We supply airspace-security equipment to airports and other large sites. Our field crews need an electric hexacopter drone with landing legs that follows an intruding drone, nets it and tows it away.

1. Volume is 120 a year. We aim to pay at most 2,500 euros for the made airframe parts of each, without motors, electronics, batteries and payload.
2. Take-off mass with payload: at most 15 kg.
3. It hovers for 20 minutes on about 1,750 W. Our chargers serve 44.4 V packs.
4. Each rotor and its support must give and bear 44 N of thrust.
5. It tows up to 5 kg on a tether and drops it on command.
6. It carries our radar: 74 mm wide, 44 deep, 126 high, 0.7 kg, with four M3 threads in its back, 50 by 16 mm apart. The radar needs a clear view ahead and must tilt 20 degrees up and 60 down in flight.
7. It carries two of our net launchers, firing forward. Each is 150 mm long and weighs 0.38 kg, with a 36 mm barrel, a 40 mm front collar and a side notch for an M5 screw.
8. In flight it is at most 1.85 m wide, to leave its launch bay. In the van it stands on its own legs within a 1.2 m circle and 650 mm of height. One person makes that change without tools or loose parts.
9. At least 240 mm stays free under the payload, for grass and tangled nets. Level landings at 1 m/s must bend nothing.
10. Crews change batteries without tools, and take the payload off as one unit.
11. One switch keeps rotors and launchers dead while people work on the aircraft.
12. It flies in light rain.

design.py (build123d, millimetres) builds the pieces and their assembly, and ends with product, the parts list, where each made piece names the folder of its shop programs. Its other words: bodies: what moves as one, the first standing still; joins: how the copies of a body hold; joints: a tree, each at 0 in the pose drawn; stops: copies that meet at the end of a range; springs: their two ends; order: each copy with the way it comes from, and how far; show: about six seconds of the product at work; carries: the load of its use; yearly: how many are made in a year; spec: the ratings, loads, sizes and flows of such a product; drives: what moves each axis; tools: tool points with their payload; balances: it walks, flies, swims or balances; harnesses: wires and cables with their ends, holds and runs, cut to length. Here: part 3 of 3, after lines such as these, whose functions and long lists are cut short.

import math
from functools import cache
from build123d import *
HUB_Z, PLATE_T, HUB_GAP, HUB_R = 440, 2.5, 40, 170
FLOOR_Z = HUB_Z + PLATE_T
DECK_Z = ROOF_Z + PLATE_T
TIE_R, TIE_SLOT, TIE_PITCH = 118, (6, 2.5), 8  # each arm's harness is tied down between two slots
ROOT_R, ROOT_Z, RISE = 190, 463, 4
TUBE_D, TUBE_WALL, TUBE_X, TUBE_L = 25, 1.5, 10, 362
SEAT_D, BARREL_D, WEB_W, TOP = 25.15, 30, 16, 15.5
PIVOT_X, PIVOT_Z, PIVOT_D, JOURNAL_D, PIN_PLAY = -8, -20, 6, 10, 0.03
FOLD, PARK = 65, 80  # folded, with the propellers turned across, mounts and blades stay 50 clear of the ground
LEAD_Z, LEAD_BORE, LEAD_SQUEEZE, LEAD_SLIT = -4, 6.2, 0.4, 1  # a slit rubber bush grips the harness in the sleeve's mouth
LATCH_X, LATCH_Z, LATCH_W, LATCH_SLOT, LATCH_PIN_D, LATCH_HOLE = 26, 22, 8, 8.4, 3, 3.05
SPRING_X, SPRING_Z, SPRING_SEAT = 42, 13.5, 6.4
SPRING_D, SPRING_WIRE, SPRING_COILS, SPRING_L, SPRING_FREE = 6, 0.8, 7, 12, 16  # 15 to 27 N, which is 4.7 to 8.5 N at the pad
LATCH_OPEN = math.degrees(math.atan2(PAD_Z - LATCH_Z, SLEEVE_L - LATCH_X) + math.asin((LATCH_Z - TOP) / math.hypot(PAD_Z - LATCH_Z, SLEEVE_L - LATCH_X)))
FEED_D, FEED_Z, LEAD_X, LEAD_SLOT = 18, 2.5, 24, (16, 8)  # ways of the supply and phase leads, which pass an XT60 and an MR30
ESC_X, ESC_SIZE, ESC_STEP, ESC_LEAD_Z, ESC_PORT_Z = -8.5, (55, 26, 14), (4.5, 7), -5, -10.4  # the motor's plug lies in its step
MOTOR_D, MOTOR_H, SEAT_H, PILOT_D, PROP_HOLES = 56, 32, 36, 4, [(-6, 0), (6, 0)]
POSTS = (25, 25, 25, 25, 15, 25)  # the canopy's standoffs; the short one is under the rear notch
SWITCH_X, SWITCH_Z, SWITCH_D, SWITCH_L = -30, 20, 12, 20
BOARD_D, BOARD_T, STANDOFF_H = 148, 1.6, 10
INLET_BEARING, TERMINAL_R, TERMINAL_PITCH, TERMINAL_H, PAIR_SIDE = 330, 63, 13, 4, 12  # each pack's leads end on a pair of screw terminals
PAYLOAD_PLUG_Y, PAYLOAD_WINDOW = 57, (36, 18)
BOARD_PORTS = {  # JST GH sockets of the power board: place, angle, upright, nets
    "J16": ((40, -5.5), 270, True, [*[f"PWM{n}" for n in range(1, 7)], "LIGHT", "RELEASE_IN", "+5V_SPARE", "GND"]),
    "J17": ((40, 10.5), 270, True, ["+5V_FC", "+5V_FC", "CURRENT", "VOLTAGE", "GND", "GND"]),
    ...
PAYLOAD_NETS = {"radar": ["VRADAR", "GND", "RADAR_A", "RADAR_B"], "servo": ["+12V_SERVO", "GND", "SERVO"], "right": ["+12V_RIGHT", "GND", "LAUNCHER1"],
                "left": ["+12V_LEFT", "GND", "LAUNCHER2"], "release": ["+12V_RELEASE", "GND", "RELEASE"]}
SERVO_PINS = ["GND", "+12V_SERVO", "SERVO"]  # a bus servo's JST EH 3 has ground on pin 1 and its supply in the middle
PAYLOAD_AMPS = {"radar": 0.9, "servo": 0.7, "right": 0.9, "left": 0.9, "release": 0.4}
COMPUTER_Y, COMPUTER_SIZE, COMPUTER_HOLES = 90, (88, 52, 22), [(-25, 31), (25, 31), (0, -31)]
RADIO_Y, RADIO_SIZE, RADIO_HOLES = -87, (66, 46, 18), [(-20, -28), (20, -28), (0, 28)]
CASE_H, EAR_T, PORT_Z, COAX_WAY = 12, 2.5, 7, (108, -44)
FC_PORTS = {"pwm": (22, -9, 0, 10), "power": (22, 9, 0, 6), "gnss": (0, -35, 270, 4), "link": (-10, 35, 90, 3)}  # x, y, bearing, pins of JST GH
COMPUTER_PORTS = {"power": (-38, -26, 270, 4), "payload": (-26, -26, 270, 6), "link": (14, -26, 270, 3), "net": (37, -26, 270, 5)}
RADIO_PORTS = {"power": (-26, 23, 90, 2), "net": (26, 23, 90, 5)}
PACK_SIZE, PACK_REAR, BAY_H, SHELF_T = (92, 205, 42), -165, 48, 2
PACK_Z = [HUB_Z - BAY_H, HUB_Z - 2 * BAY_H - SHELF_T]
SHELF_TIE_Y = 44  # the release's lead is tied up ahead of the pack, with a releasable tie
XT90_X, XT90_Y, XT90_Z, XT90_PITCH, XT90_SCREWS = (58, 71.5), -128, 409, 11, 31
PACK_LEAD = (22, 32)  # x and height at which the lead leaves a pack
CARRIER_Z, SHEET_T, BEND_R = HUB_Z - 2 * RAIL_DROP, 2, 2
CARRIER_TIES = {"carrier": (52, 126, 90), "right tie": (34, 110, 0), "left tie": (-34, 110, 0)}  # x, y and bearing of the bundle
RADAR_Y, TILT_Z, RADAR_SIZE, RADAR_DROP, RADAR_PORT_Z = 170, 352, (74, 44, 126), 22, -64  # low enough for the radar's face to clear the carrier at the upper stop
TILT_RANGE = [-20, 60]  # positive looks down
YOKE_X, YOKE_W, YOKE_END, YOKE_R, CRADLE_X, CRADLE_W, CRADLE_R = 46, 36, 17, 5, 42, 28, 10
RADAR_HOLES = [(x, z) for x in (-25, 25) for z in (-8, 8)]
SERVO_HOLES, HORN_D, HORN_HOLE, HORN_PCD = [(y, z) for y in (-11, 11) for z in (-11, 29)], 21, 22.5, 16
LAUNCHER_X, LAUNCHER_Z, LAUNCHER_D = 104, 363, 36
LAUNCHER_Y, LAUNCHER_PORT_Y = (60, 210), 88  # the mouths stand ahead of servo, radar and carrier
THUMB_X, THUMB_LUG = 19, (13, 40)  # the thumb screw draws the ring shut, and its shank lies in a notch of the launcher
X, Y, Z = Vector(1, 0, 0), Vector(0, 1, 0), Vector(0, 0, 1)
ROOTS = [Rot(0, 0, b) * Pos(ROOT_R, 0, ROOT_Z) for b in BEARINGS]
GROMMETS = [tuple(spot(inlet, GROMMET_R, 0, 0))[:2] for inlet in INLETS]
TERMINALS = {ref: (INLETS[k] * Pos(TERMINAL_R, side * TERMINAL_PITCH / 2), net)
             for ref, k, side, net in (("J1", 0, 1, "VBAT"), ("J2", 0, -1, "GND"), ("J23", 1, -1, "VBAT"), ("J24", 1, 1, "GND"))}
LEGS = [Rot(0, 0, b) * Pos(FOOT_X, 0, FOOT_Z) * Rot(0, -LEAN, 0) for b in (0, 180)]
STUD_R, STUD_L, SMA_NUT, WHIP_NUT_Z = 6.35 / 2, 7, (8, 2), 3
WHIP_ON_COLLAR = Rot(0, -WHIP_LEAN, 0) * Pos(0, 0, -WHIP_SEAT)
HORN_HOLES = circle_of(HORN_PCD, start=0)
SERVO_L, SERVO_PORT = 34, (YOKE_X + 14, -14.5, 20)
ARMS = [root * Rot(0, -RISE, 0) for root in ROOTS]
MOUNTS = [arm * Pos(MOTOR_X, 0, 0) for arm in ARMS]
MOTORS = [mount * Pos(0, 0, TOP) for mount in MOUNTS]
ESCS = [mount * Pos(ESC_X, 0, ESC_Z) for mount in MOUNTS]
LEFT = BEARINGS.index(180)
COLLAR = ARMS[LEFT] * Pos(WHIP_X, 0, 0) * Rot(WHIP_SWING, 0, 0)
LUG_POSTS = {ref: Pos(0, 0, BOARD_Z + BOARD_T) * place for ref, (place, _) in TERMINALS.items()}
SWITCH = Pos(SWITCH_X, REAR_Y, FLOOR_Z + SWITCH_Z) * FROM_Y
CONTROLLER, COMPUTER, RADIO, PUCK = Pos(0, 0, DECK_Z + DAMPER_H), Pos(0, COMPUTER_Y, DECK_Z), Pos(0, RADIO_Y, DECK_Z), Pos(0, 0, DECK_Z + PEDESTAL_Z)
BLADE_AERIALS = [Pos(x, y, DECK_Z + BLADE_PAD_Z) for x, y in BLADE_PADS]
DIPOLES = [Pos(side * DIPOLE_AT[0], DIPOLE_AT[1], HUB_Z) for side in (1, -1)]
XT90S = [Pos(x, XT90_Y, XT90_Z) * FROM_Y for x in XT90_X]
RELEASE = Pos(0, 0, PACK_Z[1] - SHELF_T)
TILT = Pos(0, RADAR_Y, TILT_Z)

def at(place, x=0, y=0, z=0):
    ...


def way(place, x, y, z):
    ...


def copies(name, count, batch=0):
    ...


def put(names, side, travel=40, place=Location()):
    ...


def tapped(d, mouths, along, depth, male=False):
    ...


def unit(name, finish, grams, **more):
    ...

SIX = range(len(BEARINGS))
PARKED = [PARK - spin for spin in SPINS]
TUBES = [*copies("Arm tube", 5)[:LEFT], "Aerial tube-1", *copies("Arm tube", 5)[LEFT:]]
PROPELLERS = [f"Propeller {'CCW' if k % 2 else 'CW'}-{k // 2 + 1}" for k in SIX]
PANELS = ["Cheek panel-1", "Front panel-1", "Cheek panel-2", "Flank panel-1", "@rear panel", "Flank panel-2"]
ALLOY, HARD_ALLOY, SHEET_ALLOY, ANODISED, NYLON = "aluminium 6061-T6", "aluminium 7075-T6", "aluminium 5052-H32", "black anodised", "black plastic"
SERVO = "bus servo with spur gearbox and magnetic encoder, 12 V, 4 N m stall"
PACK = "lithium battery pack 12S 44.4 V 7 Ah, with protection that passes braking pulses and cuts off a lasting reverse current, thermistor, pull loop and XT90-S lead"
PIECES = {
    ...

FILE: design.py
    "Arming switch": unit("latching push switch, 12 mm, two poles, gold contacts, sealed to IP67, 24 V 0.1 A", NYLON, 8, threads=tapped(SWITCH_D, [(0, 0, 0)], -Z, 9, True)),
    "Switch nut": unit("panel nut M12 x 0.75", "stainless steel", 1, threads=tapped(SWITCH_D, [(0, 0, 0)], Z, 2)),
    "Terminal": unit("tinned brass board terminal M4, 50 A", "tin", 1.5, material="brass C360", threads=tapped(4, [(0, 0, TERMINAL_H)], -Z, TERMINAL_H)),
    "Standoff": unit("brass hexagon standoff M3 x 10", "brass", 1.7, threads=tapped(3, [(0, 0, 0)], Z, STANDOFF_H)),
    "Shelf post": unit("aluminium hexagon standoff M3 x 48, male and female", ANODISED, 3, threads=tapped(3, [(0, 0, BAY_H)], -Z, 8) + tapped(3, [(0, 0, 0)], -Z, 7, True)),
    "Canopy post": unit("aluminium hexagon standoff M3 x 25", ANODISED, 1.4, threads=tapped(3, [(0, 0, 0)], Z, max(POSTS))),
    "Rear canopy post": unit("aluminium hexagon standoff M3 x 15", ANODISED, 0.8, threads=tapped(3, [(0, 0, 0)], Z, min(POSTS))),
    "Tilt pin": unit("stainless shoulder screw 6 x 5, thread M4 x 5", "stainless steel", 4, threads=tapped(4, [(0, 0, 0)], -Z, 5, True)),
    "Grommet": unit("rubber grommet 12 x 16", "black rubber", 1, material="rubber"),
    "Battery": unit(PACK, "#232028 plastic", 1720), "Battery plug": unit(PACK, "#e0b818 plastic", 12),
    "Battery socket": unit("panel socket XT90E-M, 500 V 45 A, with sleeved AWG10 leads", "#e0b818 plastic", 12),
    "Gate screw": unit("knurled thumb screw M5 x 12, stainless stud with locking patch", "#8c1c14 plastic", 6, threads=tapped(5, [(0, 0, 0)], -Z, 12, True)),
    "Launcher screw": unit("knurled thumb screw M5 x 40, small head, stainless stud with locking patch", NYLON, 8, threads=tapped(5, [(0, 0, 0)], -Z, THUMB_LUG[1], True)),
    "Tether release": unit("tether anchor with electric release, 12 V 5 W, 25 kg", ANODISED, 65),
    "Servo case": unit(SERVO, NYLON, 76, threads=tapped(2.5, [(YOKE_X, y, z) for y, z in SERVO_HOLES], X, 5)),
    "Servo horn": unit(SERVO, "aluminium", 6, threads=tapped(2.5, [(CRADLE_X, y, z) for y, z in HORN_HOLES], X, 3.7)),
    "Radar": unit("electronically scanned radar, closed unit, 18 to 54 V 40 W", "#2a2c2a paint", 700, threads=tapped(3, [(x, -RADAR_SIZE[1] / 2, z) for x, z in RADAR_HOLES], Y, 7)),
    "Launcher": unit("net launcher body, closed unit with its own interlock, 12 V", ANODISED, 380),
    "Pivot bush": unit("flanged polymer plain bearing 6 x 8 x 8", "dark grey plastic", 0.3, material="acetal (POM)"),
    "Tilt bush": unit("flanged polymer plain bearing 6 x 8 x 2.5", "dark grey plastic", 0.2, material="acetal (POM)"),
    # Screws and posts that have no lock nut go into metal with medium thread locker, which isn't listed as a join
    **{name: {"bought": standard, "finish": "blackened stainless steel"} for standard, names in {
        "ISO7380 M3x6": ["Standoff screw", "Board screw", "Controller screw", "Damper screw", "Puck screw"],
        "ISO7380 M3x8": ["Lower plate screw", "Upper plate screw", "Avionics screw", "Shelf screw", "Post screw", "Canopy screw", "Clamp foot screw", "Radar screw", "Launcher mount screw"],
        "ISO7380 M3x12": ["Holder screw"], "ISO7380 M3x16": ["Propeller screw"], "ISO7380 M3x25": ["Clamp pinch screw"], "ISO7380 M4x30": ["Skid bolt"],
        "ISO7380 M4x6": ["Terminal screw"], "ISO7380 M2.5x5": ["Horn screw"], "ISO7380 M2.5x6": ["Cover screw", "Servo screw"],
        "ISO4762 M3x16": ["Pinch screw", "Collar screw"], "ISO4762 M4x35": ["Strut bolt"],
        "ISO10642 M3x8": ["Motor screw"], "ISO7380 M3x4": ["Key screw"], "TAPPING 2.2x6.5": ["Light screw", "Inlet screw"],
        "ISO10511 M3": ["Collar nut", "Holder nut", "Shelf nut", "Release nut"], "ISO10511 M4": ["Strut nut", "Skid nut"], "STUD M3x10": ["Release stud"],
        "CLINCH M3": ["Deck nut"], "CLINCH M4": ["Cradle nut"], "ISO7089 M4": ["Tilt washer"], "ISO7089 M5": ["Pivot washer"], "ISO7040 M5": ["Pivot nut"],
        "ISO7089 M6": ["Thrust washer"], "ISO2338 4x24": ["Catch pin"], "ISO2338 3x16": ["Latch pin"]}.items() for name in names},
    "Socket screw": {"bought": "ISO4762 M3x16", "finish": "black zinc steel"},  # class 12.9, zinc flake
    "Small insert": {"bought": "INSERT M3x6"}, "Large insert": {"bought": "INSERT M5x8"}, "Canopy washer": {"bought": "NYLON M3"},
}

BODIES, JOINS, JOINTS, STOPS = {"frame": ["Lower plate-1"]}, [], [], []
for k, arm in enumerate(ARMS):
    n = k + 1
    sleeve, mount, bracket, latch = f"Root sleeve-{n}", f"Motor mount-{n}", f"Arm bracket-{n}", f"Latch-{n}"
    BODIES[f"arm {n}"] = [sleeve, TUBES[k], mount, *[c for name, count in (
        ("Pivot bush", 2), ("Thrust washer", 1), ("Lead bush", 1), ("Latch pin", 1), ("Latch spring", 1), ("Pinch screw", 4), ("Key screw", 2), ("Thermal pad", 1), ("Speed controller", 1), ("Mount cover", 1),
        ("Cover screw", 3), ("Motor screw", 4), ("Motor stator", 1), ("Motor winding", 1), ("Motor bearing", 2)) for c in copies(name, count, k)]]
    BODIES[f"latch {n}"] = [latch]
    BODIES[f"rotor {n}"] = [f"Motor bell-{n}", f"Motor clip-{n}", PROPELLERS[k], f"Propeller cap-{n}", *copies("Propeller screw", 2, k)]
    JOINS += [[TUBES[k], sleeve, "clamp"], [TUBES[k], mount, "clamp"], [f"Latch pin-{n}", sleeve, "press"], [f"Catch pin-{n}", bracket, "press"],
              *[[b, sleeve, "press"] for b in copies("Pivot bush", 2, k)], [f"Lead bush-{n}", sleeve, "press"], [f"Thermal pad-{n}", f"Speed controller-{n}", "glue"]]
    JOINTS += [
        {"name": f"fold {n}", "type": "hinge", "on": "frame", "moves": f"arm {n}", "at": at(arm, PIVOT_X, 0, PIVOT_Z), "axis": way(arm, *Y), "range": [0, FOLD],
         "after": {f"latch {n}": LATCH_OPEN, f"rotor {n}": PARKED[k]}, "holds_by": [latch, f"Catch pin-{n}"]},
        {"name": f"latch {n}", "type": "hinge", "on": f"arm {n}", "moves": f"latch {n}", "at": at(arm, LATCH_X, 0, LATCH_Z), "axis": way(arm, *Y), "range": [0, LATCH_OPEN]},
        {"name": f"rotor {n}", "type": "hinge", "on": f"arm {n}", "moves": f"rotor {n}", "at": at(MOTORS[k], z=MOTOR_H / 2), "axis": way(arm, *Z)}]
    STOPS += [*[{"joint": f"fold {n}", "at": angle, "between": [sleeve, bracket]} for angle in (0, FOLD)],
              {"joint": f"latch {n}", "at": 0, "between": [latch, f"Catch pin-{n}"]}, {"joint": f"latch {n}", "at": LATCH_OPEN, "between": [latch, sleeve]}]
BODIES[f"arm {LEFT + 1}"] += ["Whip collar-1", "Collar screw-1", "Collar nut-1", "Aerial nut-5", "Whip-1"]
BODIES["radar"] = ["Radar cradle-1", "Radar-1", "Servo horn-1", "Cradle nut-1", "Tilt washer-1", "Tilt pin-1", *copies("Horn screw", 4), *copies("Radar screw", 4)]
JOINTS += [{"name": "tilt", "type": "hinge", "on": "frame", "moves": "radar", "at": at(TILT), "axis": [-1, 0, 0], "range": TILT_RANGE}]
JOINS += [["Whip collar-1", "Aerial tube-1", "clamp"], ["Lens-1", "Rear panel-1", "glue"], ["Gasket-1", "Upper plate-1", "glue"], *[[c, "Power board-1", "solder"] for c in copies("Terminal", 4)],
          ["Tilt bush-1", "Payload carrier-1", "press"], *[[c, "Lower plate-1", "snap"] for c in copies("Grommet", 2)],
          ["Cradle nut-1", "Radar cradle-1", "press"], *[[c, "Upper plate-1", "press"] for c in copies("Deck nut", 6)],  # clinched: the sheet flows into a knurled undercut
          *[[c, "Lower shelf-1", "press"] for c in copies("Release stud", 4)],  # clinched, with flush heads that aren't drawn
          *[[c, "Battery gate-1", "press"] for c in copies("Large insert", 2)],  # knurled and melted in
          *[[c, roof, "glue"] for k, roof in enumerate(("Lower plate-1", "Upper shelf-1")) for c in copies("Battery pad", 4, k)],
          *[[c, guide, "glue"] for k, guide in enumerate(copies("Battery guide", 4)) for c in copies("Battery pad", 2, 4 + k)]]
for k in (0, 1):
    n = k + 1
    JOINS += [[f"Battery plug-{n}", f"Battery socket-{n}", "press"],  # held by its sprung contacts and pulled by hand
              *[[c, f"Skid-{n}", "press"] for c in copies("Skid boot", 2, k)], [f"Launcher-{n}", f"Launcher mount-{n}", "clamp"],
              *[[c, f"Launcher mount-{n}", "press"] for c in (*copies("Small insert", 2, k), f"Large insert-{3 + k}")],  # knurled and melted in
              *[[c, f"Payload rail-{n}", "clamp"] for c in copies("Rail clamp", 2, k) + copies("Rail clamp", 2, 2 + k)]]

def arm_steps(k):
    n, arm = k + 1, ARMS[k]
    motor = [f"Motor stator-{n}", f"Motor winding-{n}", *copies("Motor bearing", 2, k), f"Motor bell-{n}", f"Motor clip-{n}"]
    whip = [put("Whip collar-1", -X, 150, arm), put("Collar screw-1", Y, 30, COLLAR), put("Collar nut-1", -Y, 30, COLLAR),
            put("Aerial nut-5", X, 20, COLLAR * WHIP_ON_COLLAR), put("Whip-1", -Z, 30, COLLAR * WHIP_ON_COLLAR)]
    return [
        {"group": f"arm {n}", "steps": [
            {"put": [f"Motor mount-{n}"]}, put(motor, Z, 40, arm), put(copies("Motor screw", 4, k), -Z, 40, arm),
            {"group": f"controller {n}", "steps": [{"put": [f"Speed controller-{n}"]}, put(f"Thermal pad-{n}", Z, 20, arm)]},
            put(f"@controller {n}", -Z, 40, arm), put(f"Mount cover-{n}", -Z, 40, arm), put(copies("Cover screw", 3, k), -Z, 30, arm),
            put(TUBES[k], -X, 50, arm), *(whip if k == LEFT else []), put(f"Root sleeve-{n}", -X, 90, arm),
            put(f"Lead bush-{n}", -X, 30, arm), put(f"Pivot bush-{2 * n - 1}", Y, 20, arm), put(f"Pivot bush-{2 * n}", -Y, 20, arm),
            put(copies("Key screw", 2, k), Z, 30, arm), put(copies("Pinch screw", 4, k), Y, 30, arm), put(f"Thrust washer-{n}", Y, 20, arm)]},
        put(f"@arm {n}", X, 60, arm), put(f"Pivot pin-{n}", Y, 60, arm),
        *[put(name, -Y, 20, arm) for name in (*copies("Disc spring", 3, k), f"Pivot washer-{n}", f"Pivot nut-{n}")],
        put(f"Latch spring-{n}", Z, 30, arm), put(f"Latch-{n}", Z, 30, arm), put(f"Latch pin-{n}", Y, 30, arm)]


def leg_steps(k):
    n, leg = k + 1, LEGS[k]
    return [
        {"group": f"leg {n}", "steps": [
            {"put": [f"Skid tee-{n}"]}, put(f"Skid-{n}", Y, 280, leg), put(copies("Skid bolt", 2, k), -X, 40, leg), put(copies("Skid nut", 2, k), X, 20, leg),
            put(f"Skid boot-{2 * n - 1}", Y, 70, leg), put(f"Skid boot-{2 * n}", -Y, 70, leg),
            put(f"Leg strut-{n}", Z, 50, leg), put(f"Strut bolt-{2 * n - 1}", Y, 50, leg), put(f"Strut nut-{2 * n - 1}", -Y, 20, leg)]},
        put(f"@leg {n}", -Z, 50, leg), put(f"Strut bolt-{2 * n}", Y, 50, leg), put(f"Strut nut-{2 * n}", -Y, 20, leg)]


def bay_steps(k):
    return [put(copies("Shelf post", 6, k) + copies("Battery pad", 4, k), -Z),
            *[step for n in (2 * k + 1, 2 * k + 2) for step in (
                {"group": f"guide {n}", "steps": [{"put": [f"Battery guide-{n}"]}, put(copies("Battery pad", 2, 3 + n), -Z, 30)]}, put(f"@guide {n}", -Z, 70))]]


ORDER = [
    {"put": ["Lower plate-1"]}, put(copies("Grommet", 2), Z), put(copies("Hub spacer", 6) + copies("Standoff", 4), Z, 60),
    *[step for k in SIX for step in (
        {"group": f"bracket {k + 1}", "steps": [{"put": [f"Arm bracket-{k + 1}"]}, put(f"Catch pin-{k + 1}", Y, 50, ARMS[k])]}, put(f"@bracket {k + 1}", Z, 60))],
    put(copies("Lower plate screw", 22) + copies("Standoff screw", 4), -Z),
    put(copies("Leg socket", 2), -Z), put(copies("Socket screw", 8), -Z, 60),
    *bay_steps(0), put(copies("Shelf screw", 6), Z, 60),
    {"group": "upper shelf", "steps": [
        {"put": ["Inlet holder-1"]}, put(copies("Battery socket", 2), -Y), put(copies("Inlet screw", 4), -Y),
        put("Upper shelf-1", -Z), put(copies("Holder screw", 2), -Z), put(copies("Holder nut", 2), Z)]},
    put("@upper shelf", -Z, 70), *bay_steps(1),
    {"group": "lower shelf", "steps": [{"put": ["Lower shelf-1"]}, put(copies("Release stud", 4), Z), put("Tether release-1", -Z), put(copies("Release nut", 4), -Z)]},
    put("@lower shelf", -Z), put(copies("Shelf nut", 6), -Z),
    put(copies("Rail clamp", 4), -Z), put(copies("Clamp foot screw", 4), Z, 60), put(copies("Payload rail", 2), Y, 240), put(copies("Clamp pinch screw", 4), Z, 70),
    {"group": "payload", "steps": [
        {"put": ["Payload carrier-1"]}, put("Tilt bush-1", -X, 20), put(["Servo case-1", "Servo horn-1"], X, 60), put(copies("Servo screw", 4), -X, 20),
        {"group": "cradle", "steps": [{"put": ["Radar cradle-1"]}, put("Cradle nut-1", X, 20)]},
        put("@cradle", -Z, 60), put(copies("Horn screw", 4), -X, 20), put("Tilt washer-1", -Z), put("Tilt pin-1", -X), put("Radar-1", Y, 80), put(copies("Radar screw", 4), -Y, 20),
        *[step for k in (0, 1) for step in (
            {"group": f"launcher mount {k + 1}", "steps": [{"put": [f"Launcher mount-{k + 1}"]}, put(copies("Small insert", 2, k), Z), put(f"Large insert-{3 + k}", -Z)]},
            put(f"@launcher mount {k + 1}", -Z))],
        put(copies("Launcher mount screw", 4), Z), put(copies("Rail clamp", 4, 1), Z), put(copies("Clamp foot screw", 4, 1), -Z),
        put(copies("Launcher", 2), Y, 160), put(copies("Launcher screw", 2), Z, 45)]},
    put("@payload", Y, 160), put(copies("Clamp pinch screw", 4, 1), -Z, 90),
    *leg_steps(0), *leg_steps(1),
    *[put([f"Dipole stem-{n}", f"Dipole body-{n}", f"Dipole cap-{n}"], -Z) for n in (1, 2)], put(copies("Aerial nut", 2), Z, 60),
    {"group": "power board", "steps": [{"put": ["Power board-1"]}, put(copies("Terminal", 4), Z, 20)]},
    put("@power board", Z, 60), put(copies("Board screw", 4), Z, 50), put(copies("Terminal screw", 4), Z, 50),
    {"group": "rear panel", "steps": [
        {"put": ["Rear panel-1"]}, put("Lens-1", -Y), put("Light board-1", Y), put(copies("Light screw", 2), Y), put("Arming switch-1", -Y), put("Switch nut-1", Y)]},
    *[put(name, Z, 60) for name in PANELS],
    *[step for k in SIX for step in arm_steps(k)],
    {"group": "deck", "steps": [
        {"put": ["Upper plate-1"]}, put(copies("Deck nut", 6), -Z), put([*copies("Canopy post", 5), "Rear canopy post-1", *copies("Damper", 4)], Z), put(copies("Post screw", 6) + copies("Damper screw", 4), -Z),
        put(["Flight controller-1", "Computer-1", "Radio-1"], Z), put(copies("Controller screw", 4) + copies("Avionics screw", 6), Z)]},
    put("@deck", Z, 60), put(copies("Upper plate screw", 30), Z), put("Gasket-1", Z),
    {"group": "canopy", "steps": [
        {"put": ["Canopy-1"]}, put(["Puck base-1", "Puck radome-1"], Z), put(copies("Puck screw", 4), -Z, 60), put(copies("Blade aerial", 2), Z), put(copies("Aerial nut", 2, 1), -Z, 60)]},
    put("@canopy", Z, 60), put(copies("Canopy washer", 6), Z, 50), put(copies("Canopy screw", 6), Z, 50),
    *[put([f"Battery-{n}", f"Battery plug-{n}"], -Y, 260) for n in (1, 2)],
    {"group": "gate", "steps": [{"put": ["Battery gate-1"]}, put(copies("Large insert", 2), -Z)]}, put("@gate", -Y, 60), put(copies("Gate screw", 2), -Z),
    *[put(names, Z, 40, ARMS[k]) for k in SIX for names in (PROPELLERS[k], f"Propeller cap-{k + 1}", copies("Propeller screw", 2, k))],
]


# Wiring
# Rails: 44.4 V from two 12S packs in parallel, each with its own protection, XT90 (45 A, 90 for seconds) and AWG10 silicone leads (51 A), through four shunts.
#   On both sockets minus is the lower pole. Pack 1 ends on the 50 A terminals J1 (plus) and J2, pack 2 on J23 (plus) and J24.
#   Each pack carries half: 20 A in hover, 32 A in a 5 kg tow, 38 A with all rotors at rated torque and 63 A at their peak. One pack alone bears the hover.
#   From the bus, each behind a fuse: six arms (25 A; 12 A at rated torque) and the radar (2 A). From four regulators, each load behind a fuse:
#   5 V A, 3 A: flight controller and puck 0.8 A. 5 V B, 3 A: the controller's second supply 0.6 A; light and payload buffer 0.1 A.
#   Either of them feeds the stop circuit and the motors' signal buffer through a diode, ahead of the fuses.
#   12 V, 3 A: computer 1.3 A, radio 0.7 A. Payload 12 V, 5 A: servo 0.7 A, launchers 0.9 A each, tether release 0.4 A.
# Rotors: J3 to J8 (XT60, AWG16 silicone, 21 A) and J9 to J14 (signal) reach the 40 A controller in each mount by "Arm n", and its motor by "Phases n" (MR30). They have no brake or encoder.
# Tilt: the servo holds its driver and encoder; it, the radar, the launchers and the release hang on J15 by "Payload".
# Sensors: the puck by "Puck", pack current and voltage by "Controller supply".
# Stop: the arming switch ("Arming", two poles side by side) cuts the six motor signals, the payload's 12 V and its three command lines.
#   It is worked with the rotors at rest: closing it only permits a start, and they are started and stopped by radio. Pulling both battery plugs cuts the supply.
def end(copy, by, place, point, out, row=None, **more):
    return {"on": copy, "by": by, "at": at(place, *point), "out": way(place, *out), **({"row": way(place, *row)} if row else {}), **more}


def port(copy, place, ports, name, **more):
    x, y, bearing, pins = ports[name]
    return end(copy, f"JST GH {pins}", place * Pos(x, y, PORT_Z) * Rot(0, 0, bearing), (0, 0, 0), X, Y, **more)


def on_board(ref, **more):
    return {"board": "Power board-1", "ref": ref, **more}


def colour(net):
    return "black" if net == "GND" else "red" if net[0] == "+" or net == "VRADAR" else "white"


def signal_lead(name, after, first, second, nets, via, amps=0.1, **holds):
    return {"name": name, "after": after, "ends": {"a": first, "b": second}, "holds": holds, "runs": [{"via": ["a", *via, "b"], "cover": "twisted"}],
            "wires": [[net, f"a.{n}", f"b.{n}", f"AWG28 {colour(net)} PTFE", 0.01 if colour(net) == "white" else amps] for n, net in enumerate(nets, 1)]}


def coax(name, after, aerial, socket, via, cover=None, **holds):
    return {"name": name, "after": after, "ends": {"a": aerial, "b": socket}, "holds": holds, "runs": [{"via": ["a", *via, "b"], "cover": cover} if cover else ["a", *via, "b"]],
            "cables": [{"kind": "coax", "d": 1.13, "from": "a", "to": "b"}]}


def phase_harness(k):
    n = k + 1
    return {"name": f"Phases {n}", "after": f"@controller {n}",
            "ends": {"motor": end(f"Motor stator-{n}", "lead", MOUNTS[k], (LEAD_X, 0, TOP), -Z, Y, pitch=2.9),
                     "esc": end(f"Speed controller-{n}", "MR30", ESCS[k], (ESC_STEP[0], 0, ESC_PORT_Z), X, Y)},
            "runs": [["motor", 29, "esc"]], "wires": [[f"{phase}{n}", f"motor.{pin}", f"esc.{pin}", "AWG16 black silicone", 13] for pin, phase in enumerate("UVW", 1)]}


def arm_harness(k):
    """Held on both sides of the fold, with its slack in the bracket."""
    n, arm, root, fitted = k + 1, ARMS[k], ROOTS[k], f"@arm {k + 1}"
    return {"name": f"Arm {n}", "after": f"@controller {n}",
            "ends": {"esc": end(f"Speed controller-{n}", "lead", ESCS[k], (-ESC_SIZE[0] / 2, 0, ESC_LEAD_Z), -X, Y, pitch=2.9),
                     "power": on_board(f"J{3 + k}", after=fitted, keyed="each lead reaches only its own socket"),
                     "signal": on_board(f"J{9 + k}", after=fitted, keyed="each lead reaches only its own socket")},
            "holds": {"bush": {"by": f"Lead bush-{n}", "after": f"Lead bush-{n}", "at": at(arm, TUBE_X / 2, 0, LEAD_Z), "along": way(arm, *X)},
                      "tie": {"tie": "Lower plate-1", "after": fitted, "at": at(root, TIE_R - ROOT_R, 0, FLOOR_Z + 3.4 - ROOT_Z), "along": way(root, *X)}},
            "runs": [{"via": ["esc", 385, "bush"], "cover": "braid"}, {"via": ["bush", 98, at(root, -38, 0, 8), "tie"], "cover": "braid"},
                     ["tie", 30, "power"], ["tie", 55, "signal"]],
            "wires": [["GND", "power.1", "esc.1", "AWG16 black silicone", 12], [f"VARM{n}", "power.2", "esc.2", "AWG16 red silicone", 12],
                      [f"ESC{n}", "signal.1", "esc.3", "AWG26 white silicone", 0.01], ["GND", "signal.2", "esc.4", "AWG26 black silicone", 0.01]]}


def whip_harness():
    """It lies in the slit of the left arm's bush, and is tied down behind the fold."""
    arm, root, n = ARMS[LEFT], ROOTS[LEFT], LEFT + 1
    return coax("Whip lead", f"@arm {n}", end("Whip-1", "lead", COLLAR * WHIP_ON_COLLAR, (0, 0, STUD_L), Z), {**radio_socket(-1, 14), "after": CLOSED},
                [165, "bush", 104, at(root, -38, 9, 6), "tie", 160, [-92, -8, DECK_Z], [-70, -50, DECK_Z + 13]],
                bush={"by": f"Lead bush-{n}", "at": at(arm, TUBE_X / 2, 0, 1.5), "along": way(arm, *X)},
                tie={"tie": "Lower plate-1", "at": at(root, TIE_R - ROOT_R, 3, FLOOR_Z + 0.8 - ROOT_Z), "along": way(root, *X)})


def pack_harness(k, via):
    n = k + 1
    return {"name": f"Pack lead {n}", "after": f"Battery-{n}",
            "ends": {"pack": end(f"Battery-{n}", "lead", WORLD, (PACK_LEAD[0], PACK_REAR, PACK_Z[k] + PACK_LEAD[1]), -Y, Z, pitch=5.6),
                     "plug": end(f"Battery socket-{n}", "XT90", XT90S[k], (0, 0, 31), Z, Y, drawn=f"Battery plug-{n}", keyed="either pack suits either socket")},
            "runs": [{"via": ["pack", *via, "plug"], "cover": "braid"}],
            "wires": [[net, f"pack.{pin}", f"plug.{pin}", f"AWG10 {tint} silicone", 38] for pin, (net, tint) in enumerate(POLES, 1)]}


def inlet_harness(k, minus, plus, length):
    """The socket comes with its leads; their ring lugs pass the holder and the grommet one after the other."""
    n = k + 1
    return {"name": f"Inlet {n}", "after": "Board screw-1",
            "ends": {"inlet": end(f"Battery socket-{n}", "lead", XT90S[k], (0, 0, -14), -Z, Y, pitch=XT90_PITCH),
                     **{net: end(f"Terminal-{list(TERMINALS).index(ref) + 1}", "ring M4", LUG_POSTS[ref], (0, 0, TERMINAL_H), X, Z) for (net, _), ref in zip(POLES, (minus, plus))}},
            "holds": {"grommet": {"by": f"Grommet-{n}", "at": [*GROMMETS[k], HUB_Z + PLATE_T / 2], "along": [0, 0, 1]}},
            "runs": [{"via": ["inlet", length, "grommet"], "cover": "braid"}, *[["grommet", 44, net] for net, _ in POLES]],
            "wires": [[net, f"inlet.{pin}", f"{net}.1", f"AWG10 {tint} silicone", 38] for pin, (net, tint) in enumerate(POLES, 1)]}


def payload_harness():
    sockets = {**PAYLOAD_NETS, "servo": SERVO_PINS}
    pins = [(net, load, sockets[load].index(net) + 1) for load, nets in PAYLOAD_NETS.items() for net in nets]
    launchers = {name: end(f"Launcher-{n}", "JST XH 3", WORLD, (side * (LAUNCHER_X - LAUNCHER_D / 2), LAUNCHER_PORT_Y, LAUNCHER_Z), -side * X, Y,
                           keyed="its tail is tied to its own side of the carrier, and is too short to reach the other")
                 for n, name, side in ((1, "right", 1), (2, "left", -1))}
    return {"name": "Payload", "after": "Board screw-1",
            "ends": {"hub": on_board("J15"), **launchers,
                     "radar": end("Radar-1", "Micro-Fit 2x2", TILT, (RADAR_SIZE[0] / 2, 0, RADAR_PORT_Z), X, Y),
                     "servo": end("Servo case-1", "JST EH 3", TILT, SERVO_PORT, -Y, X),
                     "release": end("Tether release-1", "JST PA 3", RELEASE, (0, 15, -8), Y, X)},
            "holds": {"fork": {"at": [0, PAYLOAD_PLUG_Y + 6, CARRIER_Z - 2], "along": [0, 0.6, -0.8]},
                      "shelf": {"tie": "Lower shelf-1", "at": at(RELEASE, 0, SHELF_TIE_Y, -1.9), "along": [0, 1, 0]},
                      **{name: {"tie": "Payload carrier-1", "at": [x, y, CARRIER_Z - SHEET_T - 2.6], "along": way(Rot(0, 0, bearing), *X)} for name, (x, y, bearing) in CARRIER_TIES.items()}},
            "runs": [{"via": via, "cover": "braid"} for via in (
                ["hub", 29, "fork"], ["fork", 100, [40, 88, 395], "carrier"], ["carrier", 52, "servo"], ["carrier", 158, [56, 140, 342], [62, 152, 295], "radar"],
                ["fork", 65, "right tie", 80, "right"], ["fork", 65, "left tie", 80, "left"], ["fork", 90, [0, 62, 350], "shelf", 28, "release"])],
            "wires": [[net, f"hub.{n}", f"{load}.{pin}", f"AWG24 {colour(net)} silicone", 0.01 if colour(net) == "white" else PAYLOAD_AMPS[load]] for n, (net, load, pin) in enumerate(pins, 1)]}


def radio_socket(side, y):
    return end("Radio-1", "U.FL", RADIO, (side * (RADIO_SIZE[0] / 2 - 5), y, CASE_H), Z, exit=[side, 0, 0], keyed="numbered sleeves")


WORLD, CLOSED, POLES = Location(), "Upper plate screw-1", (("GND", "black"), ("VBAT", "red"))
fc, pc, rf = ("Flight controller-1", CONTROLLER, FC_PORTS), ("Computer-1", COMPUTER, COMPUTER_PORTS), ("Radio-1", RADIO, RADIO_PORTS)
HARNESSES = [
    *[phase_harness(k) for k in SIX], *[arm_harness(k) for k in SIX],
    pack_harness(0, [85, [40, -194, 417]]), pack_harness(1, [112, [48, -198, 390]]),
    inlet_harness(0, "J2", "J1", 76), inlet_harness(1, "J24", "J23", 95),
    payload_harness(), whip_harness(),
    signal_lead("Light", "@rear panel", on_board("J21"), {"board": "Light board-1", "ref": "J1"}, BOARD_PORTS["J21"][3], [80]),
    signal_lead("Arming", "@rear panel", on_board("J22", keyed="the only lead from the rear panel with four ways"), end("Arming switch-1", "lead", SWITCH, (0, 0, -SWITCH_L), -Z, X, pitch=2),
                BOARD_PORTS["J22"][3], [36, "tape", 45], tape={"by": "tape", "on": "Lower plate-1", "at": [-20, -102, FLOOR_Z + 1.1], "along": [-0.28, -0.96, 0]}),
    signal_lead("Motor signals", CLOSED, on_board("J16"), port(*fc, "pwm"), BOARD_PORTS["J16"][3], [55, [42, -9, DECK_Z]]),
    signal_lead("Controller supply", CLOSED, on_board("J17"), port(*fc, "power"), BOARD_PORTS["J17"][3], [55, [42, 9, DECK_Z]], 0.4),
    signal_lead("Computer supply", CLOSED, on_board("J18"), port(*pc, "power"), BOARD_PORTS["J18"][3], [85, [-49, 11, DECK_Z], [-46, 32, DECK_Z + 9]], 0.65),
    signal_lead("Payload data", CLOSED, on_board("J19"), port(*pc, "payload"), BOARD_PORTS["J19"][3], [85, [-40, 11, DECK_Z], [-37, 32, DECK_Z + 9]]),
    signal_lead("Radio supply", CLOSED, on_board("J20"), port(*rf, "power"), BOARD_PORTS["J20"][3], [85, [-40, -11, DECK_Z], [-37, -32, DECK_Z + 9]], 0.7),
    signal_lead("Controller link", CLOSED, port(*fc, "link", keyed="either way round"), port(*pc, "link", keyed="either way round"), ["TX>RX", "RX>TX", "GND"], [38]),
    signal_lead("Network", CLOSED, port(*pc, "net"), port(*rf, "net"), ["ETH_TXP", "ETH_TXN", "ETH_RXP", "ETH_RXN", "GND"], [140, [54, 0, DECK_Z + 6]]),
    signal_lead("Puck", CLOSED, port(*fc, "gnss", keyed="a coloured sleeve"), end("Puck base-1", "JST GH 4", PUCK, (0, 0, 0), -Z, X), ["+5V_FC", "CAN_H", "CAN_L", "GND"], [95, [0, -55, DECK_Z + 26], [12, -25, DECK_Z + 33]], 0.2),
    *[coax(f"Dipole lead {k + 1}", CLOSED, end(f"Dipole stem-{k + 1}", "lead", DIPOLES[k], (0, 0, STUD_L), Z), radio_socket(side, 0),
           [85, [side * COAX_WAY[0], COAX_WAY[1], DECK_Z - 8], [side * 98, -49, DECK_Z + 8], "tape", 64],
           tape={"by": "tape", "on": "Upper plate-1", "at": [side * 76, -56, DECK_Z + 0.8], "along": [-side * 0.96, -0.28, 0]}) for k, side in enumerate((1, -1))],
    *[coax(f"Blade lead {k + 1}", CLOSED, end(f"Blade aerial-{k + 1}", "lead", BLADE_AERIALS[k], (0, 0, -STUD_L), -Z),
           end("Computer-1", "U.FL", COMPUTER, (side * (COMPUTER_SIZE[0] / 2 - 5), 0, CASE_H), Z, exit=[side, 0, 0], keyed="numbered sleeves"),
           [125, "tape", 65], "braid", tape={"by": "tape", "on": "Upper plate-1", "at": [side * 94, 72, DECK_Z + 1.3], "along": [-side * 0.6, 0.8, 0]}) for k, side in enumerate((1, -1))],
]


def every(joint, values):
    return {f"{joint} {n}": value for n, value in enumerate(values, 1)}


def spun(turns):
    return every("rotor", [-360 * turns, 360 * turns] * 3)


product = {
    "name": "Hexacopter interceptor", "yearly": 120, "pieces": PIECES, "bodies": BODIES, "joins": JOINS, "joints": JOINTS, "stops": STOPS, "order": ORDER, "harnesses": HARNESSES,
    "springs": [{"copy": f"Latch spring-{k + 1}", "from": [f"arm {k + 1}", at(arm, SPRING_X, 0, SPRING_Z)], "to": [f"latch {k + 1}", at(arm, SPRING_X, 0, SPRING_Z + SPRING_L)]} for k, arm in enumerate(ARMS)],
    # Tilt: the servo's current is set to 0.7 A, to spare its gears, so its peak is 1.2 N m of the 4 at stall.
    "drives": [*[{"joint": f"rotor {k + 1}", "by": [f"Motor stator-{k + 1}", f"Motor bell-{k + 1}"], "rated": 0.7, "peak": 1.1, "speed": 42000, "brake": False} for k in SIX],
               {"joint": "tilt", "by": ["Servo case-1", "Servo horn-1"], "rated": 0.8, "peak": 1.2, "speed": 280, "brake": False}],
    "tools": [{"on": "Tether release-1", "at": at(RELEASE, z=-21), "payload_kg": 5}],
    "carries": [{"on": ["Tether release-1"], "newtons": 50}],
    "balances": True,  # it flies; without power it stands on its skids
    "show": [{"move": {**every("latch", [LATCH_OPEN] * 6), **every("rotor", PARKED)}, "seconds": 0.3}, {"move": every("fold", [FOLD] * 6), "seconds": 1},
             {"move": every("fold", [0] * 6), "seconds": 1}, {"move": every("latch", [0] * 6), "seconds": 0.2}, {"light": True, "seconds": 0.2},
             {"move": {**spun(3), "tilt": TILT_RANGE[1]}, "seconds": 1.5, "steady": True}, {"move": {**spun(8), "tilt": TILT_RANGE[0]}, "seconds": 1.5, "steady": True},
             {"move": {**spun(11), "tilt": 0}, "seconds": 1, "steady": True}],
    "spec": {"grams": 13000,
             "volts": 44.4, "watts": 1750, "run_hours": 0.33,
             "loads": [{"on": f"Motor mount-{k + 1}", "newtons": 44, "way": way(ARMS[k], *Z), "at": at(MOTORS[k])} for k in (0, 4)]},
}
